# Tape-guided tugger for warehouse carts

## Who needs it, and why
Small and mid-size warehouses push the same carts by hand between the same stations all day. They want a low, driverless tow tractor that follows a taped route, forwards only. It should take a cart whose drawbar lies over its rear deck, and let it go again by itself.

## What it must fit
- Carts: a 20 mm cross pin on the drawbar, its underside 341 mm above the floor.
- Route: magnetic floor tape 25 to 50 mm wide, and 125 kHz tags at the stations.
- Floor: level, dry, dusty concrete with dips and joints up to 8 mm.

## Targets
- Tow 500 kg at 35 m/min or more.
- Run 6 hours on a 24 V battery. One person with a trolley changes it from the side, without tools.
- Follow taped curves of 650 mm radius.
- At most 1,200 mm long, 700 mm wide and 550 mm high.
- At most 120 kg, for mezzanine lifts.
- The released coupling clears the pin by at least 20 mm. As it engages, it presses on a trapped finger with no more than 75 N.
- Stop within 0.5 m from full speed with a full load.
- Touching anything across the whole front stops it. An emergency stop is within reach.
- Detection of people to ISO 3691-4, PL d.
- If it fails, one person can roll it away without power, with at most 150 N on any control.

## Volume and making
- 60 a year.
- We have general machining, sheet metal, welding and finishing in house. Regular suppliers cover castings, mouldings, rubber, springs, gears, electronics and catalogue parts.

The designer's answer:

**What the cart asks of the wheels**

500 kg of carts roll with about 100 N on this floor, and the vehicle adds perhaps 20 N. Starting off takes more, so I want about 300 N of grip. On dusty concrete I count on a friction of 0.6, which means some 500 N on the driven wheels. The vehicle may weigh only 120 kg in all, so that load has to be arranged.

A drive unit with two motors weighs about 23 kg, or 227 N. Alone it grips with 136 N, too near the rolling drag. Ballast for the missing 290 N would be 30 kg, and would take my 92 kg estimate past the limit. I use springs that push the unit down and take the load off the castors. Each has 4 mm wire, a rate of 3.8 N/mm and 38 mm of preload: 2 × 145 = 290 N. The wheels then carry about 520 N and grip with 310 N. With the unit dropped by its full 14 mm, 411 N and 246 N remain.

**Steering with a cart on the tail**

If the drive wheels were fixed to the body amidships, everything else would have to be a castor. The cart's pin pulls 484 mm behind that axle, so 100 N of side drag would turn the body with 48 N m all through a curve. With fixed rear wheels at x = 56 mm the pin is only 60 mm from their axle, and the same drag gives 6 N m. So the rear wheels are fixed and the drive unit swivels.

A single steered wheel would need a steering motor. Two wheels 240 mm apart turn the unit by their difference in speed, and an encoder reads the angle. The swivel has a crossed roller bearing and 90 degrees each way, ended by a steel post against two sleeved pins. It lies 544 mm ahead of the rear axle, which is the tightest radius that the unit's middle can run.

The far-aft rear axle also holds the nose down. A 350 N pull at 351 mm height takes 350 × 351 / 749 = 164 N off the front castors, which carry about 180 N. That margin is thin, and an 8 mm hump under the drive wheels uses it up, as it takes off another 61 × 544 / 749 = 44 N. The drivers, not yet set, must cap the pull at 280 N.

**The drive unit**

Each wheel has a 100 W, 3,000 rpm brushless motor, 0.32 N m. A 20:1 gearhead and a 27:18 chain make 30:1. At 80 % efficiency that is 7.6 N m at 100 rpm. On a 125 mm wheel this gives 39 m/min and 245 N of steady pull from the pair, against the 120 N needed. The peak of 11 N m each gives 350 N, so on a level floor the tyres slip before the motors stall.

In line with the wheels, two 142 mm gearmotors would need 284 mm between plates that stand 132 mm apart. I put one ahead of the axle and one behind, with a chain to each wheel. The price is a chain case about 10 mm above the floor beside the wheel.

The wheels run on 6204 bearings on one fixed 20 mm axle of 42CrMo4. If one wheel carries the whole unit, the axle sees 600 N × 44 mm / 785 mm³ = 34 N/mm² at the plate's face, which leaves plenty for chain pull and knocks. The axle block is milled steel, with the bores for axle and pivot reamed in it. It rocks 3 degrees each way under an aluminium yoke, so both wheels stay down.

Above, a steel carrier hangs on two 20 mm rods that slide in triple-length ball bushes. Their ball sets are 76 mm apart, and at peak pull the lower set carries 175 × 289 / 76 = 665 N of its 1,370 N static rating.

**A hook that yields**

A motor that pushed the hook up would do so with at least 3.5 N m / 26 mm = 135 N, too much for a finger. So a spring lifts the hook and the motor only presses it down. The spring gives 44 N up and 71 N down, against 19 N of weight, so a hand caught by the rising hook feels 52 N at most. The worm motor's 135 N beats that easily, and its crank stands 2 mm clear when the hook is up.

The hook is 10 mm S355 plate on a size 20 profile rail. The pull acts 109 mm above the carriage, a couple of 38 N m, which goes through a folded tower into the base and stays out of the shell. The stroke is 50 mm, which puts the hook's top 23 mm under the pin.

**Batteries through the side**

Two 12 V, 40 Ah lead blocks and their tray weigh about 29 kg. Lifting that over a 300 mm deck is no job for one person. The tray lies across the vehicle and slides on polyamide runners through a door in the left wall. Thumb screws hold door and tray, and a 50 A plug sits just inside.

**Touching and stopping**

The bumper bar rides on two 12 mm rods with 25 mm of travel. It swings on its two screws, so a touch at one corner pushes one rod alone. After 4 mm a ramp on the rod forces a switch open. The springs resist with 2 × 22 N at that point.

From 0.65 m/s the loaded train carries 125 J, far too much for 25 mm. The scanner therefore slows it to 0.15 m/s from 1.5 m ahead. At that creep it needs 4 mm to trip, 6 mm of delay and 16 mm of braking: 26 mm against 25 mm of travel, and 29 mm with the suspension dropped. The creep must come down to 0.13 m/s, which takes 24 mm at worst.

**When it dies in the aisle**

A lever on the left turns a cam that lifts the drive unit 8.6 mm and rests 10 degrees past dead centre. The load gives 517 N × 29 mm × cos 44° / 150 mm = 72 N at the knob, about 100 N with friction. The vehicle then rolls on its four castors.

**Sheet, weld and machining for sixty a year**

Sixty a year does not carry moulds or dies for a body one metre long. The base is a 3 mm S235 pan with folded walls and welded stools, legs and tower. The bumper bosses are reamed after welding, because welding moves them. Shell and cover are 1.5 mm DC01, laser-cut, folded, welded at the corners and powder-coated. Edges that hands meet are brushed or tumbled before coating. Pins, posts and rods are turned. Motors, castors, bearings, rail, switches, lamps and electronics other than the control board are bought.

**Leads and order of assembly**

Two looms run along the side walls. Five leads go down the swivel's 26 mm bore, lined with an acetal bush. A loop on a shelf above takes up twist and bounce.

The drive unit is built on the bench and lowered into the welded base. Hitch, bumper, sensors and electronics follow, then the shell, the lift lever, the battery tray and the cover. The cover's leads share one plug. For service the cover lifts off, the hatch opens the main fuse, and a wheel comes off into a bay ahead of the drive well.

**Check against the brief**

- 500 kg at 35 m/min: met by calculation, 39 m/min.
- Six hours: missed by the sum, and to be tested. 40 Ah × 24 V / 130 W is 7.4 h to empty, but 5.9 h at 80 % discharge. Blocks with at least 130 W × 6 h / (24 V × 0.8) = 41 Ah at the six-hour rate must go in, at the same outside size, since hitch tower, drive well and lowered hook leave no room for more. Whether such blocks can be had, and still last six hours when aged, is to be checked.
- Battery change from the side, no tools: met. After six thumb screws and a plug, 284 N × 0.3 friction = 85 N slides the tray onto the trolley.
- 650 mm taped curve: met for the vehicle alone; with a cart missed, since the 20 mm pin can turn only about 39 degrees in the 34 mm notch. It runs about 300 mm from the turning point, so a cart on fixed wheels lags further than that in a quarter turn. A coupling that turns further must be worked out, and tested. The tape sensor rides 200 mm ahead of the swivel, so the tightest tape is √(544² + 200²) = 580 mm. On the 650 mm curve the nose sweeps about 1.12 m from the turning point, so aisles must allow for it.
- Size: met, 1,066 × 596 × 499 mm.
- Mass: 92 kg estimated. A count piece by piece may reach 105 kg, and the stronger batteries, rated scanner and trip hoop may add 10 kg, still inside 120. To be weighed.
- Pin clearance: met, 23 mm. Finger force: met, 52 N as the hook rises. On the way down the motor draws the notch's floor from 341 to 341 − 50 = 291 mm, 18 mm below the slot's rim. The notch is open above and sinks away from a finger, so nothing closes on it.
- Floor dips and joints of 8 mm: met one at a time, and also with the front castors on a raised joint while the drive wheels are in a dip. The unit then drops 8 + 8 × 544 / 749 = 13.8 mm. The suspension gives 10 mm up and 14 mm down; with 10 mm down the wheels would hang there and lose grip. They still do if the rear wheels stand on a joint at the same moment, which takes 16 mm. The drive wheels also brake, so a stop called for there takes hold only when they touch the floor again. Tyre wear also uses up the 0.2 mm in hand. The drop must grow past 16 mm, with longer guide rods and a cam to match.
- Stop in 0.5 m: 125 J / 410 N + 0.07 m = 0.38 m, and 0.43 m with the suspension fully dropped. To be tested.
- Touch stop across the front: missed, except for things that cross the bar's height, 42 to 67 mm above the floor; an overhanging shelf can strike the lamps unfelt. A trip hoop with cross bars, up to the lamps' height and switched into the bumper's stop circuit, must cover the rest without blocking the scanner. It cannot simply stand on the bar: a push 446 mm above rods that are guided over 41 mm jams them at any friction above 41 / (2 × 446) = 0.05. Hinges and switches of its own are to be worked out. The switches trip at any speed, but the stroke absorbs the stop only at creep speed. Emergency stop: on the sloping desk, but only about 0.35 m above the floor, so one has to stoop for it. ISO 13850 recommends at least 0.6 m, above the brief's height limit, so the buyer must say whether this is within reach.
- PL d detection of people: missed. The small scanner is not safety-rated. The stop chain behind it is hard-wired through a safety relay, but a rated scanner needs a larger niche. A scanner rated PL d must replace it, and the handle and fuse stand may have to make room.
- Rolling away without power: met by calculation, about 100 N at the lever. With 8.6 mm of lift, a sharp hump can still touch a drive wheel, so the cam's throw and the upward travel must grow before release.
- Tape and tags: the bought sensors are of the right kind, 27 and 45 mm above the floor; their reading ranges are still to be checked. 60 a year: met by processes without large tooling.

**Not yet safe to share an aisle with**

The stronger batteries, the trip hoop and the rated scanner are not in the model that follows. Release waits for all three, and for the other changes named above.

design.py (build123d, millimetres) builds the pieces and their assembly, and ends with product, the parts list, where each made piece names the folder of its shop programs. Its other words: bodies: what moves as one, the first standing still; joins: how the copies of a body hold; joints: a tree, each at 0 in the pose drawn; stops: copies that meet at the end of a range; loops: pins that close a linkage; couples: gears, screws, belts and cables; followers: pushed along until they touch; rolls: how it runs on the floor; springs: their two ends; cables: drawn only; order: each copy with the way it comes from, and how far; show: about six seconds of the product at work; along: threaded on before the wire is fixed; pushed: stays until it is moved on; carries: the load of its use; yearly: how many are made in a year; spec: the ratings, loads, sizes and flows of such a product; drives: what moves each axis. Part 1 of 5:

FILE: design.py
"""Tape-guided tugger for warehouse carts: x forward from the shell's rear wall, y to the left, z up from the floor."""
import math

from build123d import *


def sin(deg):
    return math.sin(math.radians(deg))


def cos(deg):
    return math.cos(math.radians(deg))


def tan(deg):
    return math.tan(math.radians(deg))


# ---- Sheet; a fold's inner radius is one thickness
SKIN, LIGHT, PLATE = 1.5, 2, 3
CLEAR = {3: 3.4, 4: 4.5, 5: 5.5, 6: 6.6, 8: 9}  # clearance holes, ISO 273 medium
PITCH = {3: 0.5, 4: 0.7, 5: 0.8, 6: 1, 8: 1.25, 10: 1.5}
CLINCH = {4: (5.4, 7.9, 2), 5: (6.4, 8.7, 2), 6: (8.7, 11, 4)}  # self-clinching nuts: hole, body, height
LEAD, CENTRE_D = 0.5, 5  # lead-in chamfers; centre holes
EDGE_BREAK, SEAM_BREAK = 0.3, 0.2  # brushed onto the cut edges of the large sheets; less where base, shell and cover close in corner seams

# ---- Base
BASE_REAR, BASE_FRONT, BASE_HALF, BASE_TOP, BASE_DEEP = -23, 969, 273, 72, 42
BASE_UNDER = BASE_TOP - PLATE
CORNER = 50  # the cut front corners of base and shell
SWIVEL_X, WELL_R, BAY_L, BAY_W = 600, 195, 219, 176  # the drive unit's well; with the unit swivelled across, a wheel is drawn off into the bay
TUBE_X, TUBE_W, TUBE_WALL, TUBE_L = 58, 30, 2, 308  # cross tube from the hitch to the rear stools
RIB_X = 211  # under the hitch tower's front foot, from wall to wall
CASTOR_X, CASTOR_Y, CASTOR_WELL = 835, 190, 114
CASTOR_D, CASTOR_W, CASTOR_H, CASTOR_TRAIL, CASTOR_PLATE, CASTOR_HOLES = 75, 25, 100, 30, (77, 67), (61.5, 51.5)
REAR_X, REAR_Y, REAR_WELL = 56, 200, (104, 87)  # far aft, so that the pull at the hook leaves weight on the drive wheels
REAR_D, REAR_W, REAR_H, REAR_PLATE, REAR_HOLES = 100, 32, 125, (100, 85), (80, 60)
CASTOR_SHEET = 2.5
FRONT_STOOL, REAR_STOOL = (126, 80), (98, 104)  # across the legs, along them
LEG_W, LEG_Y, LEG_DEEP, LEG_SCREW_Y, LEG_SCREW_PITCH = 100, 222, 28, 205, 30
STAND_X, STAND_L, STAND_W, STAND_TOP = 875, 64, 160, 200  # fuse stand under the hatch
MAIN_FUSES, MAIN_FUSES_EARS = (60, 50, 26), 62
PANEL_X, PANEL_Y, PANEL_W, PANEL_DEEP, PANEL_TOP = 5, -88, 74, 30, 170  # the isolator, behind an opening in the rear wall
PANEL_ROW, PANEL_OVERLAP = 122, 10
READER_X, READER, READER_SCREWS, READER_LEAD_Y = 864, (60, 90, 24), 76, 16

# ---- Batteries, on a tray that slides out to the left
BATTERY, BATTERY_X, BATTERY_GAP, POST_X, POST_Y = (165, 197, 170), 312, 1.5, 62, 74
POST_H, TAB_T, LUG_L, POST_FUSE = 4, 1.5, 21, (20, 20, 10)
FUSE_SLEEVE, FUSE_FLANGE = (6.2, 8, 11), (16, 3)  # bore, outside, length; the sleeve keeps the screw off the fuse and its lug
FUSE_STACK = FUSE_FLANGE[1] + 1.6  # the sleeve's flange and a washer
BIN = (BATTERY[0] + 2 * (LIGHT + BATTERY_GAP), 2 * (BATTERY[1] + LIGHT) + 3 * BATTERY_GAP)
BIN_SIDE, BIN_TONGUE, BIN_WINDOW, BASE_WINDOW = 25, 36, (100, 160), (104, 380)
RUNNER, RUNNER_PITCH, RUNNER_ENDS, LOCK_Y = (24, 2), 136, (-200, 256), 222
LOCKS = [(BATTERY_X + s * RUNNER_PITCH / 2, LOCK_Y) for s in (-1, 1)]
BIN_Z = BASE_TOP + RUNNER[1]
BATTERY_Z = BIN_Z + LIGHT
BATTERY_TOP = BATTERY_Z + BATTERY[2]
FENCE_H, FENCE_PLAY, FENCE_STOP, FENCE_MOUTH, FENCE_FLARE = 20, 1.5, 18, 250, (6, 22)  # the tray's guides
STRAP_W, STRAP_H, STRAP_END, STRAP_SCREW_Y = 30, 15, 228, 216
PAD, PAD_L, PAD_SQUEEZE = 15, 380, 5
STRAP_UNDER = BATTERY_TOP + PAD - PAD_SQUEEZE
END_Y, END_TOP_W, END_WINDOW, END_WINDOW_Z = BIN[1] / 2 - LIGHT, 70, (100, 44), 42
GRIP_D, GRIP_SPAN, GRIP_OUT, GRIP_R, GRIP_Z = 8, 100, 36, 16, 165
POSTS = [s * (BATTERY[1] + BATTERY_GAP) / 2 + k * POST_Y for s in (-1, 1) for k in (-1, 1)]
PLUG_X, PLUG_Y, PLUG, PLUG_OVERLAP, PLUG_POLES, PLUG_SCREWS = 428, 190, (37, 48, 16), 15, 16, 19  # 50 A battery plug, just inside the door
PLUG_HOLES = [(PLUG_X + s * PLUG_SCREWS / 2, PLUG_Y - (PLUG[1] + PLUG_OVERLAP) / 2) for s in (-1, 1)]
DOOR_X, DOOR_Z, DOOR_OPENING, DOOR, DOOR_SCREWS = 330, 183, (228, 208), (272, 220), (248, 144)  # in the left wall, and open down to the base

# ---- Shell
SHELL_L, SHELL_HALF, DECK, NOSE_X, NOSE_SLOPE = 943, 260, 300, 828, 26
NOSE_L = (SHELL_L - NOSE_X) / cos(NOSE_SLOPE)
NOSE_Z = DECK - NOSE_L * sin(NOSE_SLOPE)
NOSE = Plane((NOSE_X, 0, DECK), (cos(NOSE_SLOPE), 0, -sin(NOSE_SLOPE)), (sin(NOSE_SLOPE), 0, cos(NOSE_SLOPE)))
FRONT_HALF = SHELL_HALF - CORNER + SKIN
DECK_OPENING = (376, 444)
MOUTH_W, MOUTH_TOP = 212, 136  # the scanner's opening
SIDE_SCREWS, SIDE_SCREW_Z, SIDE_HOLE = (22, 78), 100, 8
LUG_MARGIN, LUG_SLOT = 13, 3  # the shell's lugs slide under the rear castors' screws, and are set to its width
FOOT_X, FOOT_Y, FOOT_W, FOOT_L, FOOT_HOLE = 911, 133, 26, 44, 11  # feet inside the front wall, screwed down through the hatch; their wide holes take up the welds' scatter
HATCH_AT, HATCH, HATCH_SCREWS, HATCH_OPENING = 61.5, (117, 368), (102, 246), (80, 330)
HANDLE_Z, HANDLE_SCREWS, HANDLE_OUT, HANDLE_H, HANDLE_LEG = 175, 100, 37, 20, 14
BACKING = (180, 56)  # spreads the handle's load over the wall
SCANNER_X, SCANNER_W, SCANNER_BASE, SCANNER_BAND, SCANNER_H, SCANNER_SCREWS, SCANNER_LEAD_Z = 944, 50, 36, 4, 61, (-12, 30), 90
NICHE_X, NICHE_BACK, NICHE_MOUTH, NICHE_END, NICHE_TOP = 916, 32, 76, 116, 140
NICHE_FACE = SHELL_L - SKIN - 2
NICHE_SCREW_Y, NICHE_SCREW_Z, NICHE_LUG = 92, 116, (28, 56)
SOCKET_Z, SOCKET_M, SOCKET_HOLE, SOCKET_L = 88, 16, 16.5, 14

# ---- Cover
COVER_REAR, COVER_FRONT, COVER_HALF, COVER_TOP, DESK_X, DESK_SLOPE = 388, 805, 241, 358, 741, 27
COVER_X = (COVER_REAR + COVER_FRONT) / 2
DESK_L = (COVER_FRONT - DESK_X) / cos(DESK_SLOPE)
DESK_Z = COVER_TOP - DESK_L * sin(DESK_SLOPE)
DESK = Plane((DESK_X, 0, COVER_TOP), (cos(DESK_SLOPE), 0, -sin(DESK_SLOPE)), (sin(DESK_SLOPE), 0, cos(DESK_SLOPE)))
FLANGE, FLANGE_R, FLANGE_OPENING = (461, 516), 20, (407, 472)
COVER_SCREWS = [(COVER_X + x, s * 250) for s in (-1, 1) for x in (-191, 0, 191)] + [(COVER_X + x, y) for x in (-219, 219) for y in (-225, 225)]
DESK_ROW, START_Y, STOP_Y, MUSHROOM_Y, DISPLAY_Y, USB_Y = 35, -110, -66, 0, 98, 170
BUTTON_HOLE, BEZEL_D, BEZEL_H, CAP_D, BUTTON_TRAVEL = 22.3, 28.5, 8, 22, 4  # 22 mm devices, IEC 60947-5-1
BARREL_KEY = (14, 14, 4)  # keys the contact block to the barrel
SEAL_D, SEAL_T = 29, 2  # the black ring under each bezel
MUSHROOM_D, MUSHROOM_RISE, MUSHROOM_H = 36, 26, 12
DISPLAY, DISPLAY_BODY = (26, 44), (22, 40)
USB_HOLE, USB_SCREWS = (7, 14), 28
SPARE_HOLE, SPARE_AT = 7, (25, 214)
SPEAKER_X, SPEAKER, SPEAKER_SCREWS = 681, (66, 68, 14), 48
BEACON_X, BEACON_Y, BEACON_FOOT, BEACON_D, BEACON_NECK, BEACON_LENS, BEACON_H, BEACON_SCREW_R = 672, 176, 84, 62, 42, 97, 108, 36.5
LEAD_HOLE = 12
HARNESS_X, HARNESS, HARNESS_PLUG_L, HARNESS_STUDS, HARNESS_CLAMP_X = 563, (24, 58, 14), 20, 74, 630  # the cover's leads end in one socket under its roof
CAGE_FOOT, CAGE_WAIST, CAGE_CROWN, CROWN_T = (122, 86), (110, 94), (26, 13), 4  # rings: outside, inside
CAGE_SCREW_R, WAIST_H, WIRES, WIRE_D, WIRE_R, WIRE_TURN = 57, 74, 6, 5, 47, -15
WIRE_RISE, WIRE_BEND_R, WIRE_BEND = 124, 9, 83
WIRE_SPOKE = (WIRE_R - WIRE_BEND_R * (1 - cos(WIRE_BEND)) - CAGE_CROWN[0] / 2 - WIRE_D / 2 * cos(WIRE_BEND)) / sin(WIRE_BEND)
CROWN_Z = COVER_TOP + LIGHT + WIRE_RISE + WIRE_BEND_R * sin(WIRE_BEND) + WIRE_SPOKE * cos(WIRE_BEND) - CROWN_T / 2

# ---- Bumper
BAR_X, BAR_W, BAR_TOP, BAR_H, BAR_KNEE, BAR_HALF, BAR_SWEEP, BAR_R = 1012, 31, 67, 25, 237, 298, 34, 35
BAR_SCREW_X, ROD_Y, ROD_Z, BUMPER_TRAVEL = 1029, 127, 53, 25
SHOULDER_D, SHOULDER_L, SHOULDER_THREAD, BAR_PLAY, BAR_SLOT = 8, 4, 9, 1, 4  # the bar swings on two shoulder screws
ROD_HEAD_X, ROD_HEAD_D, ROD_D, ROD_BORE = 1020, 26, 11.97, 12
ROD_NOSE_D, ROD_NOSE_L, ROD_NOSE_GAP = 4, 2, 0.4  # a blow passes from the skirt into these noses, not through the screws
ROD_HEAD_L, ROD_FLAT = BAR_X + BAR_W - PLATE - ROD_NOSE_GAP - ROD_HEAD_X, BAR_TOP - PLATE - ROD_Z
BOSS_D, BOSS_L = 28, 9
BOSS_TAIL_D, BOSS_TAIL, BOSS_HOLE, RECESS_D, RECESS = 20, 33, 20.5, 21, 3
BUSH_D, BUSH_L, BUSH_RIM, BUSH_WALL = 14, 12, 20, 1  # flanged composite bushes, one at each end of the boss
MEMBER_X, MEMBER_T, MEMBER_HALF, MEMBER_HOLE = 942, 8, 232, 20.2  # carries the bosses' tails
SPRING_SEAT_X = BASE_FRONT + BOSS_L - RECESS + BUSH_WALL
ROD_BUFFER_D, ROD_BUFFER_L = 16, ROD_HEAD_X - SPRING_SEAT_X - BUMPER_TRAVEL  # inside the spring
COLLAR_D, COLLAR_END, COLLAR_L, COLLAR_SEAT, COLLAR_RAMP = 20, 13, 30, 18, 30  # the switch's cam
COLLAR_X, RAMP_L = BASE_FRONT - BOSS_TAIL - BUSH_WALL - COLLAR_L, round((COLLAR_D - COLLAR_END) / 2 / tan(COLLAR_RAMP))
ROD_L = ROD_HEAD_X - COLLAR_X - COLLAR_L + COLLAR_SEAT
TRIP_M, TRIP_BARREL, TRIP_BODY, TRIP_ROLLER, TRIP_REACH, TRIP_TRAVEL = 12, 20, (16, 30, 40), 11, 10, 4  # roller plunger switches
TRIP_X, TRIP_Y = COLLAR_X - 1.5, ROD_Y - (COLLAR_END + TRIP_ROLLER) / 2 - TRIP_REACH  # the roller rests at the foot of the ramp
TRIP_LUG_Y, TRIP_LUG_W, TRIP_LEAD_Y = TRIP_Y - 8, 26, 22

# ---- Hitch
HITCH_X, HITCH, RIM_H, RIM_W, SLOT_W = 171.5, (211, 82, 5), 4, 21, 15
HOOK_REAR, HOOK_FRONT, HOOK_TOP, HOOK_T, HOOK_RAMP = 82, 268, 368, 10, 55
HOOK_X, SLOT_L = (HOOK_REAR + HOOK_FRONT) / 2, HOOK_FRONT - HOOK_REAR - 4
NOTCH_X, NOTCH_W, NOTCH_DEEP, NOTCH_R = 123, 34, 27, 10  # a 20 mm pin pulls on the upright flank
STUDS = (160, 54)
HOOK_STROKE, HOOK_OVER, HOOK_UNDER = 50, 2, 305  # lowered, the hook's top lies 23 under the pin; the lower stop lies 2 beyond the crank's reach
SHANK_REAR, SHANK_FRONT, SHANK_UNDER, FLAG_L, FLAG_H = 72, 160, 214, 16, 20
TOWER_REAR, TOWER_FRONT, TOWER_DEEP, TOWER_TOP = 46, 214, 40, 294
RAIL_X, RAIL_Z, RAIL_L, RAIL_H, RAIL_PITCH, CARRIAGE_Z, CARRIAGE_HOLES = 100, 204, 160, 30, 60, 242, (32, 36)  # size 20 rail
TOWER_Y = HOOK_T / 2 + RAIL_H
CRANK_X, CRANK_Z, CRANK_R, CRANK_W, CRANK_T, CRANK_HUB, CRANK_Y, CRANK_BORE = 170, 218, (HOOK_STROKE + HOOK_OVER) / 2, 20, 7, 9, TOWER_Y - 1, 8
ROLLER_D, ROLLER_W, ROLLER_M, ROLLER_STUD, ROLLER_THREAD = 13, 9, 5, 13, 7.5  # CF5 cam follower
LEDGE, LEDGE_X, LEDGE_TOP = (80, 16), 166, CRANK_Z + CRANK_R - ROLLER_D / 2 - HOOK_OVER
HOOK_ROD_AT, HOOK_ROD_D, HOOK_ROD_THREAD, HOOK_LUG, HOOK_LUG_HOLE = (142, -24), 10, 14, (32, 8), 13  # the spring's rod
HOOK_STOP, HOOK_BUFFER = (11, 18, SHANK_UNDER - HOOK_STROKE - HOOK_OVER - BASE_TOP), (11, 20, 10)  # bore, outside, length; both slide on the rod
HOOK_ROD_L = SHANK_UNDER + HOOK_LUG[1] + HOOK_BUFFER[2] - BASE_TOP
TOWER_LEADS, TOWER_LEAD_Z = (120, CRANK_X - 10.5), 92  # the leads of the hook's switches and motor pass the tower here
WORM_SCREWS = [(x, y) for x in (-32, 10) for y in (-14, 14)]
SWITCH_L, SWITCH_HOLE, SWITCH_GAP, SWITCH_OVERLAP = 45, 8.5, 1, 2  # M8 proximity switches that see the hook's flag at each end
HOOK_SWITCH_X, HOOK_SWITCH_Z = SHANK_REAR - FLAG_L / 2, (SHANK_UNDER + FLAG_H - SWITCH_OVERLAP, SHANK_UNDER - HOOK_STROKE + SWITCH_OVERLAP)

# ---- Drive unit
WHEEL_D, WHEEL_W, TRACK, RIM_D = 125, 40, 240, 105
AXLE_Z, AXLE_D, AXLE_HALF, AXLE_THREAD, AXLE_PITCH = WHEEL_D / 2, 20, 143, 12, 1
BEARING_D, BEARING_W, BEARING_RING, SPACER_D, SPACER_L = 47, 14, 28.6, 27, 14  # 6204
BLOCK_W, BLOCK_HALF, BLOCK_UNDER, BLOCK_TOP = 50, 66, 34, 104
BLOCK_SCREWS, BLOCK_THREAD = [(x, y) for x in (-16, 16) for y in (-18, 30)], 18
CHEEK_T, CHEEK_TOP, CHEEK_PAST = 10, 126, 53
SLACK, TAKE_UP = 1, 6  # the motor slides so far toward the wheel and away from it, for 3 % of wear in the chain
BEARING_Y = BLOCK_HALF + CHEEK_T + SPACER_L
CHAIN_PITCH, CHAIN_ROLLER, CHAIN_LINKS, CHAIN_Y, TOOTH_T = 9.525, 6.35, 44, 90, 5.3  # 06B-1, ISO 606
SIDE_RELIEF, SIDE_R = 1.2, 10  # ISO 606: the teeth narrow by so much on each side, and lead the chain's plates over their tips
SIDE_RELIEF_H = math.sqrt(SIDE_R ** 2 - (SIDE_R - SIDE_RELIEF) ** 2)
WHEEL_TEETH, MOTOR_TEETH, GEARHEAD = 27, 18, 20
HUB_BOSS, HUB_PILOT, HUB_SHOULDER, HUB_MOUTH, SPROCKET_PCD, SPROCKET_SCREWS = 72, 52, 41, 84, 63, 4
MOTOR_W, MOTOR_RISE, MOTOR_BOSS, MOTOR_PCD, MOTOR_SHAFT, MOTOR_SHAFT_L, MOTOR_L = 90, 17.5, 40, 104, 15, 40, 142  # 90 mm gearhead frame
MOTOR_SCREW_ANGLES = (-45, 45, 135)  # the frame's fourth hole lies behind the chain, and stays empty
GUARD_REAR, GUARD_Y, GUARD_SCREWS, GUARD_PLAY, TYRE_GAP = 30, 110, 30, 0.3, 3.5
BAND_Y, BAND_PAST, BAND_REAR, BAND_R, BAND_LEAN, BAND_KNEES, BAND_KNEE_R = 98, 34, 49, 45, 16, (78, 48), 12
PIVOT_Z, PIVOT_D, PIVOT_BUSH, BUSH_FLANGE, PIVOT_PLAY = 88, 16, 22, 3, 0.2
YOKE_Z, YOKE, YOKE_EAR_W, YOKE_EAR_END, YOKE_BOSS, YOKE_BOSS_H, PILOT_L, CABLE_BORE = 130, (80, 132, 12), 40, 16, 58, 3, 4, 26
YOKE_GAP = BLOCK_W / 2 + BUSH_FLANGE + PIVOT_PLAY
ROCK, LIMIT_Y, LIMIT_D, LIMIT_H, LIMIT_SHANK, LIMIT_SHANK_L = 3, 56, 12, 11.4, 8, 5.5
SWIVEL_POST_D, SWIVEL_POST_TIP, POST_PRESS = 10, 9.8, 0.03
RING_BORE, RING_D, RING_H, RING_INNER_PCD, RING_OUTER_PCD, RING_SCREWS, RING_SINK = 35, 95, 15, 45, 83, 8, 4.4  # crossed roller bearing
RING_Z = YOKE_Z + YOKE[2] + YOKE_BOSS_H
CARRIER_T, CARRIER_SEAT, CARRIER_BORE = 12, 3, 72
CARRIER_Z = RING_Z + RING_H - CARRIER_SEAT
CARRIER_TOP = CARRIER_Z + CARRIER_T
STEER, BUFFER_D, BUFFER_H, BUFFER_M = 90, 15, 12, 8
BUFFER_ANGLE = 2 * math.degrees(math.asin((BUFFER_D + SWIVEL_POST_TIP) / 4 / LIMIT_Y))
BUFFERS = [(s * LIMIT_Y * cos(BUFFER_ANGLE), -LIMIT_Y * sin(BUFFER_ANGLE)) for s in (-1, 1)]
MODULE, GEAR_TEETH, PINION_TEETH, GEAR_W, GEAR_H, GEAR_HUB, BACKLASH = 1, 72, 40, 6, 20, 56, 0.08
PINION_HUB, PINION_H, ENCODER_SHAFT, ENCODER_PCD = 18, 13, 6, 28
ENCODER_X = -MODULE * (GEAR_TEETH + PINION_TEETH) / 2
PINION_Z = RING_Z + RING_H + GEAR_H - GEAR_W
ENCODER_Z, SADDLE_W, SADDLE_SPAN, SADDLE_SCREW_Y, SADDLE_SLOT = 193, 36, 52, 37, 3
GUIDE_Y, GUIDE_D, GUIDE_SOCKET, SPRING_TRAVEL, SPRING_DROP = 90, 20, 7, 10, 14  # up, and down into a dip while the front castors stand on a joint
BALL_BUSH_D, BALL_BUSH_L, BALL_FLANGE_D, BALL_FLANGE_T, BALL_OVER, BALL_PCD, BALL_SINK = 40, 118, 62, 10, 40, 51, 6.1  # a ball set at each end, 76 apart
BRIDGE_Z, BRIDGE_T = 245, 15
BRIDGE_TOP = BRIDGE_Z + BRIDGE_T
BALL_TOP = BRIDGE_TOP + BALL_FLANGE_T + BALL_OVER
LIFT_BAR, LIFT_Z = (30, 6), BALL_TOP + SPRING_DROP
GUIDE_L = LIFT_Z - CARRIER_TOP + GUIDE_SOCKET
SEAT_D, SEAT_T, SEAT_SPIGOT = 52, 2, 41
SEAT_H = BALL_TOP - BALL_BUSH_L - SPRING_TRAVEL - CARRIER_TOP
TAPE_SENSOR, TAPE_X, TAPE_Z, TAPE_SCREW_Z, TAPE_SCREWS, ARM_W, ARM_SCREWS = (25, 165, 26), 188, 27, 47, 70, 100, (28, 70)
SCREEN_X, SCREEN_TOP, SCREEN_FOOT, SCREEN_SCREWS = 158, 110, 22, (171, 25)
BORE_BUSH, BORE_FLANGE, BORE_PRESS, BORE_PLAY, BORE_PAST, BORE_ROUND = 21, (36, 4), 0.08, 0.2, 2, 2  # lines the swivel's bore
GEAR_TOP = RING_Z + RING_H + GEAR_H
CLIP_W, CLIP_WALL, CLIP_FOOT, CLIP_REACH, LOOP_CLIP_D = 12, 2.3, 1.6, 8, 13  # rubber-lined P-clips, DIN 3016
LEAD_EXIT, BLOCK_CLIPS, BLOCK_CLIP_D = 60, [(5, 35), (-5, -35)], (10, 9)  # the leads leave the bore both ways at this angle, between the yoke's ears and the springs
MOTOR_PLUG, MOTOR_PLUG_AT = (24, 16, 22), (-22, 30, -123)
SHELF_X, SHELF_Y, SHELF_W, SHELF_TOP, SHELF_END, SHELF_LIP = 654, -24, 104, 198, 836, 18  # carries the loop of the swivel's leads
SHELF_HOLE, SHELF_SCREWS = (-26, 218), [(640, SHELF_Y + s * 37) for s in (-1, 1)]
LOOP_CLIP = (735, LOOP_CLIP_D / 2 + CLIP_REACH)

# ---- The lever that lifts the drive unit off the floor
LIFT_X, LIFT_SHAFT, LIFT_PLAY, LIFT_TURN = 630, 16, 0.05, 100  # it ends 10 degrees past dead centre
CAM_THROW, CAM_NOSE, CAM_HUB, CAM_HEEL, CAM_HEEL_X, CAM_T = 29, 22, 14, 8, 14, 12
CAM_SEAT, CAM_HOLE, CAM_THREAD = 13, 5.3, 12  # the cross screw
SHAFT_Z = BRIDGE_TOP + CAM_NOSE
LIFT = SHAFT_Z + CAM_THROW * sin(LIFT_TURN) + CAM_NOSE - LIFT_Z
JOURNAL, JOURNAL_SCREWS, JOURNAL_TAIL, JOURNAL_Y = (38, 34, 10), 27, (45, 20), (-CAM_T / 2 - 0.5, 197)  # the shaft's bearing blocks
JOURNAL_HOLES = [(LIFT_X + s * JOURNAL_SCREWS / 2, y - JOURNAL[2] / 2) for y in JOURNAL_Y for s in (-1, 1)]
LIFT_SWITCH = (-36, -11)  # from the shaft; it loses the cam's nose before the wheels lose any load
LEVER_L, LEVER_T, LEVER_ENDS, LEVER_REST, LEVER_Y, LEVER_HOLE = 150, 6, (28, 20), 20, BASE_HALF, 20
SHAFT_GROOVE = LEVER_Y - JOURNAL_Y[0] + JOURNAL[2] + 0.2
BRIDGE_WINDOW, BRIDGE_WINDOW_Y = (50, 54), 155

# ---- Electronics under the cover
TRAY_X, TRAY, TRAY_WINDOW, TRAY_SCREWS = 573, (318, 372, 16), (72, 256), (70, 320)
TRAY_FLOOR, CAM_WINDOW, SHAFT_NOTCH = BRIDGE_TOP + LIGHT, (56, 80), 24
GROMMETS, GROMMET_HOLE, GROMMET_BORE = [(689, 0), (442, -94), (442, 94)], 30, 24
BOARD_X, BOARD, BOARD_SCREWS, STANDOFF_H = 492, (100, 140, 1.6), (90, 130), 10
BOARD_Z = BRIDGE_TOP + STANDOFF_H
DRIVERS, DRIVER, DRIVER_EARS = [(689, -112), (689, 112)], (68, 90, 32), 102
CONTACTOR_AT, CONTACTOR, CONTACTOR_EARS = (455, -148), (44, 40, 52), 52
FUSES_AT, FUSES, FUSES_EARS = (518, -134), (46, 66, 30), 78
RELAY_AT, RELAY, RELAY_EARS = (509, 134), (66, 70, 45), 82
CUT_OUT_AT, CUT_OUT, CUT_OUT_EARS = (446, 148), (36, 40, 24), 52
UNIT_SCREWS = [(x, y + s * ears / 2) for (x, y), ears in [(at, DRIVER_EARS) for at in DRIVERS] + [(CONTACTOR_AT, CONTACTOR_EARS), (FUSES_AT, FUSES_EARS), (RELAY_AT, RELAY_EARS), (CUT_OUT_AT, CUT_OUT_EARS)] for s in (-1, 1)]
EAR_T = 3
PLUGS = {"supply": (0, -60), "hook motor": (-30, 60), "hook switches": (-14, 60), "scanner": (4, 60), "safety relay": (24, 60), "tag reader": (-41, 42), "encoder": (-41, 24),
         "tape sensor": (41, 42), "cover": (41, 0), "drivers": (41, -42)}  # on the control board
LOOM_Y, CLAMP_D, CLAMP_T, CLAMP_REACH = 240, 16, 1.4, 16  # the looms run along the side walls
LOOM_Z = BASE_TOP + CLAMP_T + CLAMP_D / 2
CLAMPS = [(250, -1), (360, -1)] + [(x, s) for s in (-1, 1) for x in (500, 700)]
CLAMP_SCREWS = [(x, s * (LOOM_Y - CLAMP_REACH)) for x, s in CLAMPS]

# ---- Springs: outside, wire, active coils, free length, fitted length
SUSPENSION_SPRING = (50, 4, 7, 112, BRIDGE_Z - CARRIER_TOP - SEAT_T)
ROCKER_SPRING = (17, 2, 5, 31, YOKE_Z - BLOCK_TOP)
HOOK_SPRING = (24, 2, 28, 222, SHANK_UNDER - BASE_TOP)  # 44 N with the hook up and 71 N with it down, against 19 N of weight
BUMPER_SPRING = (20, 1.5, 6, 56, ROD_HEAD_X - SPRING_SEAT_X)

UP, DOWN = (Align.CENTER, Align.CENTER, Align.MIN), (Align.CENTER, Align.CENTER, Align.MAX)
CUT = Mode.SUBTRACT


def pitch_radius(teeth):
    return CHAIN_PITCH / 2 / sin(180 / teeth)


def tip_radius(teeth):
    return pitch_radius(teeth) + 0.17 * CHAIN_PITCH


def chain_centres():
    """The distance between the sprockets at which the chain closes, and the angle of its runs."""
    centres = 100
    for _ in range(20):
        lean = math.degrees(math.asin((pitch_radius(WHEEL_TEETH) - pitch_radius(MOTOR_TEETH)) / centres))
        centres = (CHAIN_LINKS - WHEEL_TEETH * (0.5 + lean / 180) - MOTOR_TEETH * (0.5 - lean / 180)) * CHAIN_PITCH / 2 / cos(lean)
    return centres, lean


CENTRES, CHAIN_LEAN = chain_centres()
CHAIN_RUN = CENTRES * cos(CHAIN_LEAN) / CHAIN_PITCH
CHAIN_TILT = math.degrees(math.asin(MOTOR_RISE / CENTRES))
MOTOR_X = CENTRES * cos(CHAIN_TILT)
MOTOR_HOLES = [(MOTOR_PCD / 2 * cos(angle), MOTOR_PCD / 2 * sin(angle)) for angle in MOTOR_SCREW_ANGLES]


# ---------------------------------------------------------------- sections and patterns
def grid(size, at=(0, 0)):
    return [(at[0] + i * size[0] / 2, at[1] + j * size[1] / 2) for i in (-1, 1) for j in (-1, 1)]


def circle(radius, count, start=0):
    return [(radius * cos(start + 360 * k / count), radius * sin(start + 360 * k / count)) for k in range(count)]


def both(x, y):
    """The right and the left place of a pair."""
    return [(x, -y), (x, y)]


def mirrored(half):
    return [(x, -y) for x, y in half] + half[::-1]


def bent(corners, t, radii=None):
    """Section of a bent sheet: corners run along one face, and the metal lies to their left; `radii` are the inner ones."""
    radii, p = radii or [t] * len(corners), [Vector(c) for c in corners]
    ways = [(b - a).normalized() for a, b in zip(p, p[1:])]
    left = [way.rotate(Axis.Z, 90) for way in ways]
    with BuildSketch() as section:
        with BuildLine():
            for side in (0, t):
                at = p[0] + left[0] * side
                for corner, r, before, after, m, n in zip(p[1:], radii, ways, ways[1:], left, left[1:]):
                    radius = r + t if before.cross(after).Z > 0 else -r  # of the first face; positive where it turns left
                    centre = corner + (m + n) * (radius / (1 + m.dot(n)))
                    start, middle, end = [centre - normal * (radius - side) for normal in (m, (m + n).normalized(), n)]
                    Line(at, start)
                    ThreePointArc(start, middle, end)
                    at = end
                Line(at, p[-1] + left[-1] * side)
            for end in (0, -1):
                Line(p[end], p[end] + left[end] * t)
        make_face()
    return section.sketch


def half_section(points):
    """(diameter, height) round one half of a turned piece."""
    with BuildSketch(Plane.XZ) as section:
        with BuildLine():
            Polyline(*[(d / 2, z) for d, z in points], close=True)
        make_face()
    return section.sketch


def pan(corners, depth, t, open_side=None):
    """A floor on z = 0 with a wall folded up at each side of its anticlockwise outline; the walls meet in open corners."""
    p = [Vector(c) for c in corners]
    ways = [(b - a).normalized() for a, b in zip(p, p[1:] + p[:1])]
    inset = [0 if k == open_side else 2 * t for k in range(len(p))]
    floor = []
    for k, v in enumerate(p):
        before, after = ways[k - 1], ways[k]
        floor.append(v + (after * inset[k - 1] - before * inset[k]) / before.cross(after).Z)
    with BuildPart() as folded:
        with BuildSketch():
            Polygon(*floor, align=None)
        extrude(amount=t)
        for k, way in enumerate(ways):
            if k == open_side:
                continue
            ends = (k, (k + 1) % len(p))
            free = [open_side == (k - 1) % len(p), open_side == ends[1]]
            side = Plane(p[k], way.rotate(Axis.Z, 90), way)
            start, end = [(floor[e] - p[k]).dot(way) + (0 if f else s * t / 2) for e, f, s in zip(ends, free, (1, -1))]
            extrude(side.offset(start) * bent([(0, depth), (0, 0), (3 * t, 0)], t), amount=end - start, dir=way)
            start, end = [(p[e] - p[k]).dot(way) + (0 if f else s * (t * tan(ways[e - 1].get_angle(ways[e]) / 2) + 0.2)) for e, f, s in zip(ends, free, (1, -1))]
            with Locations(side.offset(start) * Pos(0, 2 * t)):
                Box(t, depth - 2 * t, end - start, align=Align.MIN)
    return folded.part


def cut_edges(sheet, thickness=0):
    """The square edges along a sheet's outline and openings, and its corners too if its `thickness` is given.
    Reliefs, the roots of corner seams, and the holes for screws and clinch nuts stay as cut."""
    normals, edges = {}, ShapeList()
    for face in sheet.faces():
        for edge in face.edges():
            normals.setdefault(edge, []).append(face.normal_at(edge @ 0.5))
    for edge, sides in normals.items():
        a, b, hole = sides[0], sides[-1], edge.is_closed and edge.radius < 15
        wanted = edge.length > 10 or edge.geom_type == GeomType.CIRCLE or abs(edge.length - thickness) < 0.01
        if wanted and not hole and abs(a.dot(b)) < 0.5 and not any(sheet.is_inside(edge @ 0.5 + step) for step in (a + b, (a - b) / 10)):
            edges.append(edge)
    return edges


def rectangle(length, width):
    return [(-length / 2, -width / 2), (length / 2, -width / 2), (length / 2, width / 2), (-length / 2, width / 2)]


def wrapped(*circles):
    """The outline of a string drawn anticlockwise round circles (x, y, radius)."""
    pairs = list(zip(circles, circles[1:] + circles[:1]))
    normals = [math.degrees(math.atan2(v - y, u - x) - math.acos((r - s) / math.hypot(u - x, v - y))) for (x, y, r), (u, v, s) in pairs]
    on = lambda c, angle: (c[0] + c[2] * cos(angle), c[1] + c[2] * sin(angle))
    with BuildSketch() as outline:
        with BuildLine():
            for (this, following), start, end in zip(pairs, normals[-1:] + normals, normals):
                ThreePointArc(on(this, start), on(this, start + (end - start) % 360 / 2), on(this, end))
                Line(on(this, end), on(following, end))
        make_face()
    return outline.sketch


def spur_outline(teeth):
    """Involute teeth of 20 degrees, one on +x."""
    pitch_r = MODULE * teeth / 2
    base, tip, root = pitch_r * cos(20), pitch_r + MODULE, pitch_r - 1.25 * MODULE
    involute = lambda r: math.degrees(math.tan(math.acos(min(base / r, 1))) - math.acos(min(base / r, 1)))
    half = lambda r: 90 / teeth - math.degrees(BACKLASH / 2 / pitch_r) + involute(pitch_r) - involute(r)
    at = lambda r, angle: (r * cos(angle), r * sin(angle))
    with BuildSketch() as outline:
        with BuildLine():
            for k in range(teeth):
                mid = 360 * k / teeth
                for s in (-1, 1):
                    ThreePointArc(*[at(r, mid + s * half(r)) for r in (root, pitch_r, tip)])
                Line(at(tip, mid - half(tip)), at(tip, mid + half(tip)))
                Line(at(root, mid + half(root)), at(root, mid + 360 / teeth - half(root)))
        make_face()
    return outline.sketch


def sprocket_outline(teeth):
    """ISO 606 teeth for the 06B chain, a gap on +x."""
    pitch_r, seat, flank = pitch_radius(teeth), 0.505 * CHAIN_ROLLER + 0.06, 0.12 * CHAIN_ROLLER * (teeth + 2)
    spread, tip_r = 70 - 45 / teeth, tip_radius(teeth)
    joint = Vector(pitch_r - seat * cos(spread), seat * sin(spread))
    centre = joint + Vector(-cos(spread), sin(spread)) * flank
    turn = math.degrees(math.atan2(centre.Y, centre.X) - math.acos((centre.length ** 2 + tip_r ** 2 - flank ** 2) / (2 * centre.length * tip_r)))
    tip = Vector(tip_r * cos(turn), tip_r * sin(turn))
    on = centre + ((joint + tip) / 2 - centre).normalized() * flank
    with BuildSketch() as outline:
        with BuildLine():
            for k in range(teeth):
                at = lambda v, s=1, step=k: Vector(v.X, s * v.Y).rotate(Axis.Z, 360 * step / teeth)
                ThreePointArc(at(joint, -1), at(Vector(pitch_r - seat, 0)), at(joint))
                for s in (-1, 1):
                    ThreePointArc(at(joint, s), at(on, s), at(tip, s))
                Line(at(tip), at(tip, -1, k + 1))
        make_face()
    return outline.sketch


# ---------------------------------------------------------------- frame
def make_base_pan(brushed=True):
    outline = mirrored([(BASE_REAR, BASE_HALF), (BASE_FRONT - CORNER, BASE_HALF), (BASE_FRONT, BASE_HALF - CORNER)])
    with BuildPart() as base:
        with Locations(Location((0, 0, BASE_TOP), (180, 0, 0))):
            add(pan(outline, BASE_DEEP, PLATE))
        with BuildSketch(Plane.XY.offset(BASE_UNDER)):  # wells and holes
            with Locations((SWIVEL_X, 0)):
                Circle(WELL_R)
                RectangleRounded(BAY_L, BAY_W, 6, align=(Align.MIN, Align.CENTER))
            with Locations((BATTERY_X, 0)):
                RectangleRounded(*BASE_WINDOW, 10)
            with Locations(*both(CASTOR_X, CASTOR_Y)):
                Circle(CASTOR_WELL / 2)
            with Locations(*both(REAR_X, REAR_Y)):
                RectangleRounded(*REAR_WELL, 6)
            for d, places in [(CLINCH[6][0], both(FOOT_X, FOOT_Y)), (CLINCH[5][0], LOCKS), (CLEAR[6], [HOOK_ROD_AT]), (CLEAR[3], PLUG_HOLES), (CLEAR[4], both(SCANNER_X + SCANNER_SCREWS[0], SCANNER_SCREWS[1] / 2)),
                              (CLINCH[4][0], both(READER_X, READER_SCREWS / 2) + CLAMP_SCREWS), (LEAD_HOLE, [(READER_X, READER_LEAD_Y), *both(TRIP_X, TRIP_LEAD_Y)])]:
                with Locations(*places):
                    Circle(d / 2)
        extrude(amount=PLATE, mode=CUT)
        with BuildSketch(Plane.YZ.offset(BASE_FRONT)):
            with Locations((-ROD_Y, ROD_Z), (ROD_Y, ROD_Z)):
                Circle(BOSS_HOLE / 2)
        extrude(amount=-PLATE, mode=CUT)
        if brushed:
            chamfer(cut_edges(base.part, PLATE), SEAM_BREAK)
    return base.part


def make_cross_tube():
    with BuildPart() as tube:
        with BuildSketch(Plane.XZ):
            RectangleRounded(TUBE_W, TUBE_W, 2 * TUBE_WALL)
            RectangleRounded(TUBE_W - 2 * TUBE_WALL, TUBE_W - 2 * TUBE_WALL, TUBE_WALL, mode=CUT)
        extrude(amount=TUBE_L / 2, both=True)
    return tube.part


def make_base_rib(brushed=True):
    """Drawn lying flat: x across the vehicle; its upper edge lies on y = 0."""
    with BuildPart() as rib:
        with BuildSketch() as outline:
            Rectangle(2 * (BASE_HALF - PLATE), BASE_DEEP - PLATE, align=(Align.CENTER, Align.MAX))
            chamfer(outline.vertices().group_by(Axis.Y)[-1], 2 * PLATE)
        extrude(amount=PLATE)
        if brushed:
            chamfer(cut_edges(rib.part), EDGE_BREAK)
    return rib.part


def make_bumper_member(brushed=True):
    """Drawn lying flat: x across the vehicle, y its height over the rods."""
    with BuildPart() as member:
        with BuildSketch():
            with Locations((0, BASE_UNDER - ROD_Z)):
                Rectangle(2 * MEMBER_HALF, BASE_DEEP - PLATE, align=(Align.CENTER, Align.MAX))
            with GridLocations(2 * ROD_Y, 0, 2, 1):
                Circle(MEMBER_HOLE / 2, mode=CUT)
        extrude(amount=MEMBER_T)
        if brushed:
            chamfer(cut_edges(member.part), EDGE_BREAK)
    return member.part


def make_switch_lug():
    with BuildPart() as lug:
        with BuildSketch() as outline:
            with Locations((0, BASE_UNDER - ROD_Z)):
                Rectangle(TRIP_LUG_W, BASE_UNDER - ROD_Z + TRIP_LUG_W / 2, align=(Align.CENTER, Align.MAX))
            fillet(outline.vertices().group_by(Axis.Y)[0], 5)
            Circle(TRIP_M / 2 + 0.25, mode=CUT)
        extrude(amount=PLATE)
    return lug.part


def make_battery_tray(brushed=True):
    """A channel; the thumb screws that lock it pass through its tongue."""
    half = BIN[0] / 2
    with BuildPart() as tray:
        extrude(Plane.XZ.offset(BIN[1] / 2) * bent([(-half, BIN_SIDE), (-half, 0), (half, 0), (half, BIN_SIDE)], LIGHT), amount=BIN[1] + BIN_TONGUE, dir=(0, 1, 0))
        with BuildSketch():
            with GridLocations(0, BIN[1] / 2, 1, 2):
                RectangleRounded(*BIN_WINDOW, 10)
            with Locations(*[(x - BATTERY_X, y) for x, y in LOCKS]):
                Circle(CLEAR[6] / 2)
        extrude(amount=LIGHT, mode=CUT)
        if brushed:
            chamfer(cut_edges(tray.part), EDGE_BREAK)
    return tray.part


def make_tray_end():
    """Stands on the tray's floor with its inner face on y = 0; the strap is screwed to its flange."""
    high, foot = STRAP_UNDER - BATTERY_Z, BIN[0] / 2 - LIGHT
    half = [(foot - 2 * LIGHT, 0), (foot, 2 * LIGHT), (foot, BIN_SIDE - LIGHT), (END_TOP_W / 2, high - 5 * LIGHT), (END_TOP_W / 2, high)]
    with BuildPart() as end:
        extrude(Plane.YZ * bent([(LIGHT, 0), (LIGHT, high - LIGHT), (STRAP_END - END_Y, high - LIGHT)], LIGHT), amount=foot, both=True)
        with BuildSketch(Plane.XZ):
            Polygon(*half, *[(-x, z) for x, z in half[::-1]], align=None)
            with Locations((0, END_WINDOW_Z)):
                RectangleRounded(*END_WINDOW, 10, mode=CUT)
        extrude(amount=STRAP_END, both=True, mode=Mode.INTERSECT)
        with Locations((0, STRAP_SCREW_Y - END_Y, high)):
            Hole(CLINCH[6][0] / 2, LIGHT)
    return end.part


def make_tray_grip():
    with BuildPart() as grip:
        with BuildLine(Plane.XZ):
            FilletPolyline((-GRIP_SPAN / 2, 0), (-GRIP_SPAN / 2, GRIP_OUT), (GRIP_SPAN / 2, GRIP_OUT), (GRIP_SPAN / 2, 0), radius=GRIP_R)
        with BuildSketch():
            with Locations((-GRIP_SPAN / 2, 0)):
                Circle(GRIP_D / 2)
        sweep()
    return grip.part


def make_tray_guide():
    """Its guiding face lies on x = 0; the far end is the tray's stop, and the mouth is flared."""
    far = -BIN[1] / 2 - 1
    with BuildPart() as guide:
        extrude(bent([(FENCE_STOP, far), (0, far), (0, FENCE_MOUTH - FENCE_FLARE[1]), (-FENCE_FLARE[0], FENCE_MOUTH)], PLATE), amount=FENCE_H / 2, both=True)
    return guide.part


def make_tray_runner():
    with BuildPart() as runner:
        with Locations((0, RUNNER_ENDS[0])):
            Box(RUNNER[0], RUNNER_ENDS[1] - RUNNER_ENDS[0], RUNNER[1], align=(Align.CENTER, Align.MIN, Align.MIN))
        with Locations((0, LOCK_Y)):
            Hole(CLEAR[6] / 2)
    return runner.part


def stool(size, height, holes):
    length, width = size
    with BuildPart() as part:
        extrude(Plane.XZ * bent([(length / 2, 0), (length / 2, height), (-length / 2, height), (-length / 2, 0)], PLATE), amount=width / 2, both=True)
        with Locations(*grid(holes)):
            Hole(CLEAR[8] / 2)
    return part.part


def make_front_stool():
    return stool(FRONT_STOOL, CASTOR_H + PLATE - BASE_TOP, CASTOR_HOLES)


def make_rear_stool():
    return stool(REAR_STOOL, REAR_H + PLATE - BASE_TOP, REAR_HOLES[::-1])


def make_bridge_leg():
    """Its web lies on y = 0, its flanges point to -y."""
    height = BRIDGE_Z - BASE_TOP
    with BuildPart() as leg:
        with Locations(Plane.XZ * Pos(0, height / 2)):
            add(pan(rectangle(LEG_W, height), LEG_DEEP, PLATE, open_side=0))
        with Locations((0, LEG_SCREW_Y - LEG_Y, height)):
            with GridLocations(LEG_SCREW_PITCH, 0, 3, 1):
                Hole(CLINCH[6][0] / 2, PLATE)
    return leg.part


def make_hitch_tower():
    with BuildPart() as tower:
        back = TOWER_Y + TOWER_DEEP
        extrude(Plane.XY.offset(BASE_TOP) * bent([(TOWER_REAR, back), (TOWER_REAR, TOWER_Y), (TOWER_FRONT, TOWER_Y), (TOWER_FRONT, back)], PLATE), amount=TOWER_TOP - BASE_TOP, dir=(0, 0, 1))
        with BuildSketch(Plane.XZ.offset(-TOWER_Y)):
            with Locations((RAIL_X, RAIL_Z)):
                with GridLocations(0, RAIL_PITCH, 1, 3):
                    Circle(CLEAR[6] / 2)
            with Locations(*[(HOOK_SWITCH_X, z) for z in HOOK_SWITCH_Z]):
                Circle(SWITCH_HOLE / 2)
            with Locations(*[(x, TOWER_LEAD_Z) for x in TOWER_LEADS]):
                Circle(LEAD_HOLE / 2)
            with Locations((CRANK_X, CRANK_Z)):
                Circle(7)
                with Locations(*[(y, x) for x, y in WORM_SCREWS]):
                    Circle(CLEAR[4] / 2)
        extrude(amount=-PLATE, mode=CUT)
    return tower.part


def make_shell_lug_right():
    """An angle that lies on the rear stool and hangs down inside the wall."""
    top, wall, screws = REAR_H + 2 * PLATE, SKIN - SHELL_HALF, -REAR_Y - REAR_HOLES[1] / 2
    with BuildPart() as lug:
        extrude(Plane.YZ.offset(REAR_X) * bent([(screws + LUG_MARGIN, top), (wall, top), (wall, SIDE_SCREW_Z - LUG_MARGIN)], PLATE), amount=REAR_STOOL[1] / 2, both=True)
        with BuildSketch(Plane.XY.offset(top)):
            with Locations((REAR_X, screws)):
                with GridLocations(REAR_HOLES[0], 0, 2, 1):
                    SlotCenterToCenter(LUG_SLOT, CLEAR[8], rotation=90)
        extrude(amount=-PLATE, mode=CUT)
        with Locations(*[Plane.XZ.offset(-wall) * Pos(x, SIDE_SCREW_Z) for x in SIDE_SCREWS]):
            Hole(CLINCH[6][0] / 2, PLATE)
    return lug.part


def make_shell_lug_left():
    with BuildPart() as lug:
        add(make_shell_lug_right())
        mirror(about=Plane.XZ, mode=Mode.REPLACE)
    return lug.part


def make_niche_lug():
    with BuildPart() as lug:
        with BuildSketch() as outline:
            Rectangle(*NICHE_LUG, align=(Align.CENTER, Align.MIN))
            fillet(outline.vertices().group_by(Axis.Y)[-1], 5)
            with Locations((0, NICHE_SCREW_Z - BASE_TOP)):
                Circle(CLINCH[4][0] / 2, mode=CUT)
            with Locations((0, SOCKET_Z - BASE_TOP)):
                Circle(SOCKET_HOLE / 2, mode=CUT)
        extrude(amount=PLATE)
    return lug.part


def make_fuse_stand():
    height = STAND_TOP - BASE_TOP
    with BuildPart() as stand:
        extrude(Plane.YZ * bent([(STAND_W / 2, 0), (STAND_W / 2, height), (-STAND_W / 2, height), (-STAND_W / 2, 0)], LIGHT), amount=STAND_L / 2, both=True)
        with Locations(*both(0, MAIN_FUSES_EARS / 2)):
            Hole(CLINCH[4][0] / 2)
    return stand.part


def make_switch_panel():
    """An upright channel; its web lies on x = 0."""
    with BuildPart() as panel:
        extrude(bent([(PANEL_DEEP, PANEL_W / 2), (0, PANEL_W / 2), (0, -PANEL_W / 2), (PANEL_DEEP, -PANEL_W / 2)], LIGHT), amount=PANEL_TOP - BASE_TOP, dir=(0, 0, 1))
        with Locations(Plane.YZ.offset(LIGHT) * Pos(0, PANEL_ROW - BASE_TOP)):
            Hole(BUTTON_HOLE / 2, LIGHT)
    return panel.part


def make_scanner_niche():
    with BuildPart() as niche:
        plan = mirrored([(NICHE_FACE, NICHE_END), (NICHE_FACE, NICHE_MOUTH), (NICHE_X, NICHE_BACK)])
        extrude(Plane.XY.offset(BASE_TOP) * bent(plan, SKIN), amount=NICHE_TOP - BASE_TOP, dir=(0, 0, 1))
        with BuildSketch(Plane.YZ.offset(NICHE_FACE)):
            with Locations((-NICHE_SCREW_Y, NICHE_SCREW_Z), (NICHE_SCREW_Y, NICHE_SCREW_Z)):
                Circle(CLEAR[4] / 2)
            with Locations((-NICHE_SCREW_Y, SOCKET_Z)):
                Circle(SOCKET_HOLE / 2)
            with Locations((0, SCANNER_LEAD_Z)):
                Circle(LEAD_HOLE / 2)
        extrude(amount=NICHE_X - NICHE_FACE - SKIN, mode=CUT)
    return niche.part


def make_niche_roof():
    with BuildPart() as roof:  # keeps dust out of the shell
        with BuildSketch() as outline:
            with Locations((NICHE_X - 2 * SKIN, 0)):
                Rectangle(NICHE_FACE - NICHE_X + 2 * SKIN, 2 * NICHE_END, align=(Align.MIN, Align.CENTER))
            chamfer(outline.vertices().group_by(Axis.X)[0], 20)
        extrude(amount=SKIN)
    return roof.part

def make_battery_strap():
    with BuildPart() as strap:
        extrude(Plane.XZ * bent([(-STRAP_W / 2, STRAP_H), (-STRAP_W / 2, 0), (STRAP_W / 2, 0), (STRAP_W / 2, STRAP_H)], LIGHT), amount=STRAP_END, both=True)
        with Locations(*both(0, STRAP_SCREW_Y)):
            Hole(CLEAR[6] / 2)
    return strap.part


def make_battery_pad():
    with BuildPart() as pad:
        with BuildSketch():
            RectangleRounded(STRAP_W - 2, PAD_L, 3)
        extrude(amount=PAD)
    return pad.part


def make_electronics_tray():
    with BuildPart() as tray:
        with Locations((TRAY_X, 0, BRIDGE_TOP)):
            add(pan(rectangle(*TRAY[:2]), TRAY[2], LIGHT))
        with BuildSketch(Plane.XY.offset(BRIDGE_TOP)):
            with Locations((SWIVEL_X, 0)):
                RectangleRounded(*TRAY_WINDOW, 20)
                RectangleRounded(*CAM_WINDOW, 6, align=(Align.MIN, Align.CENTER))
            for d, places in [(CLEAR[5], grid(TRAY_SCREWS, (SWIVEL_X, 0))), (GROMMET_HOLE, GROMMETS), (CLINCH[4][0], UNIT_SCREWS), (4.2, grid(BOARD_SCREWS, (BOARD_X, 0)))]:
                with Locations(*places):
                    Circle(d / 2)
        extrude(amount=LIGHT, mode=CUT)
        with Locations((LIFT_X, TRAY[1] / 2, SHAFT_Z)):  # the lift shaft crosses the left wall
            Box(SHAFT_NOTCH, 3 * LIGHT, SHAFT_NOTCH, mode=CUT)
    return tray.part


def make_control_board():
    with BuildPart() as board:
        with BuildSketch():
            Rectangle(*BOARD[:2])
            with Locations(*grid(BOARD_SCREWS)):
                Circle(1.6, mode=CUT)
        extrude(amount=BOARD[2])
    return board.part


# ---------------------------------------------------------------- shell
def make_shell_top(brushed=True):
    """Rear wall, deck, nose and front wall from one blank."""
    flat = NOSE_L - 2 * SKIN * tan((90 - NOSE_SLOPE) / 2)  # the nose, up to its front bend
    with BuildPart() as top:
        extrude(Plane.XZ * bent([(SHELL_L, BASE_TOP), (SHELL_L, NOSE_Z), (NOSE_X, DECK), (0, DECK), (0, BASE_TOP)], SKIN), amount=SHELL_HALF, both=True)
        with BuildSketch(NOSE):  # the cut corners
            Polygon(((SHELL_L - CORNER - NOSE_X) / cos(NOSE_SLOPE), SHELL_HALF), (flat, FRONT_HALF), (2 * flat, FRONT_HALF), (2 * flat, SHELL_HALF), align=None)
            mirror(about=Plane.XZ)
        extrude(amount=-DECK, mode=CUT)
        with BuildSketch(Plane.XY.offset(DECK)):  # under the cover and the hitch base
            with Locations((COVER_X, 0)):
                RectangleRounded(*DECK_OPENING, 15)
            with Locations(*COVER_SCREWS):
                Circle(CLINCH[6][0] / 2)
            with Locations((HOOK_X, 0)):
                SlotCenterToCenter(SLOT_L, SLOT_W + 3)
            with Locations(*grid(STUDS, (HITCH_X, 0))):
                Circle(3.5)
        extrude(amount=-SKIN, mode=CUT)
        with BuildSketch(NOSE):
            with Locations((HATCH_AT, 0)):
                RectangleRounded(*HATCH_OPENING, 10)
                with Locations(*grid(HATCH_SCREWS)):
                    Circle(CLINCH[4][0] / 2)
        extrude(amount=-SKIN, mode=CUT)
        with BuildSketch(Plane.YZ.offset(SHELL_L)):
            with Locations((0, BASE_TOP)):
                RectangleRounded(MOUTH_W, 2 * (MOUTH_TOP - BASE_TOP), 3)
            with Locations((0, HANDLE_Z)):
                with GridLocations(HANDLE_SCREWS, 0, 2, 1):
                    Circle(CLEAR[6] / 2)
        extrude(amount=-SKIN, mode=CUT)
        with BuildSketch(Plane.YZ):  # open below, so that the shell lifts off past the switches
            with Locations((PANEL_Y, BASE_TOP)):
                RectangleRounded(PANEL_W - 2 * PANEL_OVERLAP, 2 * (PANEL_TOP - PANEL_OVERLAP - BASE_TOP), 6)
        extrude(amount=SKIN, mode=CUT)
        if brushed:  # all but the cut corners, then their upright and their slanting edges
            chamfer(cut_edges(top.part).filter_by(lambda edge: edge.center().X < SHELL_L - CORNER or abs(edge.center().Y) < FRONT_HALF - SKIN), EDGE_BREAK)
            chamfer(cut_edges(top.part).group_by(Axis.X)[-1], EDGE_BREAK)
            chamfer(cut_edges(top.part).filter_by(GeomType.LINE).filter_by(Axis.Z, reverse=True), SEAM_BREAK)
    return top.part


def make_shell_side_right():
    """The side wall and the cut corner."""
    under = lambda x: DECK - SKIN / cos(NOSE_SLOPE) - (x - NOSE_X) * tan(NOSE_SLOPE)
    knee, setback = SHELL_L - CORNER, 2 * SKIN * tan(22.5)
    knee_top = under(knee + setback)
    facet = Plane((knee, -SHELL_HALF, 0), (cos(45), sin(45), 0), (sin(45), -cos(45), 0))
    facet_l = (CORNER - SKIN) / cos(45)
    with BuildPart() as side:
        plan = [(SKIN, -SHELL_HALF), (knee, -SHELL_HALF), (SHELL_L - SKIN, -FRONT_HALF)]
        extrude(Plane.XY.offset(BASE_TOP) * bent(plan, SKIN), amount=knee_top - BASE_TOP, dir=(0, 0, 1))
        with BuildSketch(facet):
            Polygon((setback, knee_top), (facet_l, under(SHELL_L)), (facet_l, knee_top), align=None)
        extrude(amount=2 * SKIN, both=True, mode=CUT)
        with BuildSketch(Plane.XZ.offset(SHELL_HALF)):
            Polygon((SKIN, knee_top), (knee - setback, knee_top), (knee - setback, under(knee - setback)), (NOSE_X - SKIN / 2, DECK - SKIN),
                    (2 * SKIN, DECK - SKIN), (SKIN, DECK - 2 * SKIN), align=None)
        extrude(amount=-SKIN)
        with Locations(*[Plane.XZ.offset(SHELL_HALF) * Pos(x, SIDE_SCREW_Z) for x in SIDE_SCREWS]):
            Hole(SIDE_HOLE / 2, SKIN)
    return side.part


def make_shell_side_left():
    with BuildPart() as side:
        add(make_shell_side_right())
        mirror(about=Plane.XZ, mode=Mode.REPLACE)
        with BuildSketch(Plane.XZ.offset(-SHELL_HALF)):  # the battery tray slides out here, and the lift shaft passes
            with Locations((DOOR_X, BASE_TOP)):
                RectangleRounded(DOOR_OPENING[0], 2 * DOOR_OPENING[1], 10)
            with Locations(*grid(DOOR_SCREWS, (DOOR_X, DOOR_Z))):
                Circle(CLINCH[5][0] / 2)
            with Locations((LIFT_X, SHAFT_Z)):
                Circle(LEVER_HOLE / 2)
        extrude(amount=SKIN, mode=CUT)
    return side.part


def make_battery_door(brushed=True):
    with BuildPart() as door:
        with BuildSketch():
            RectangleRounded(*DOOR, 8)
            with Locations(*grid(DOOR_SCREWS)):
                Circle(CLEAR[5] / 2, mode=CUT)
        extrude(amount=SKIN)
        if brushed:
            chamfer(cut_edges(door.part), EDGE_BREAK)
    return door.part


def make_shell_foot():
    with BuildPart() as foot:
        extrude(Plane.XZ * bent([(-FOOT_L, 0), (0, 0), (0, FOOT_L)], PLATE), amount=FOOT_W / 2, both=True)
        with Locations((FOOT_X - SHELL_L + SKIN, 0)):
            Hole(FOOT_HOLE / 2)
    return foot.part


def make_handle_backing():
    with BuildPart() as backing:
        with BuildSketch():
            RectangleRounded(*BACKING, 6)
            with GridLocations(HANDLE_SCREWS, 0, 2, 1):
                Circle(CLEAR[6] / 2, mode=CUT)
        extrude(amount=PLATE)
    return backing.part


def make_hatch(brushed=True):
    with BuildPart() as hatch:
        with BuildSketch():
            RectangleRounded(*HATCH, 8)
            with Locations(*grid(HATCH_SCREWS)):
                Circle(CLEAR[4] / 2, mode=CUT)
        extrude(amount=SKIN)
        if brushed:
            chamfer(cut_edges(hatch.part), EDGE_BREAK)
    return hatch.part
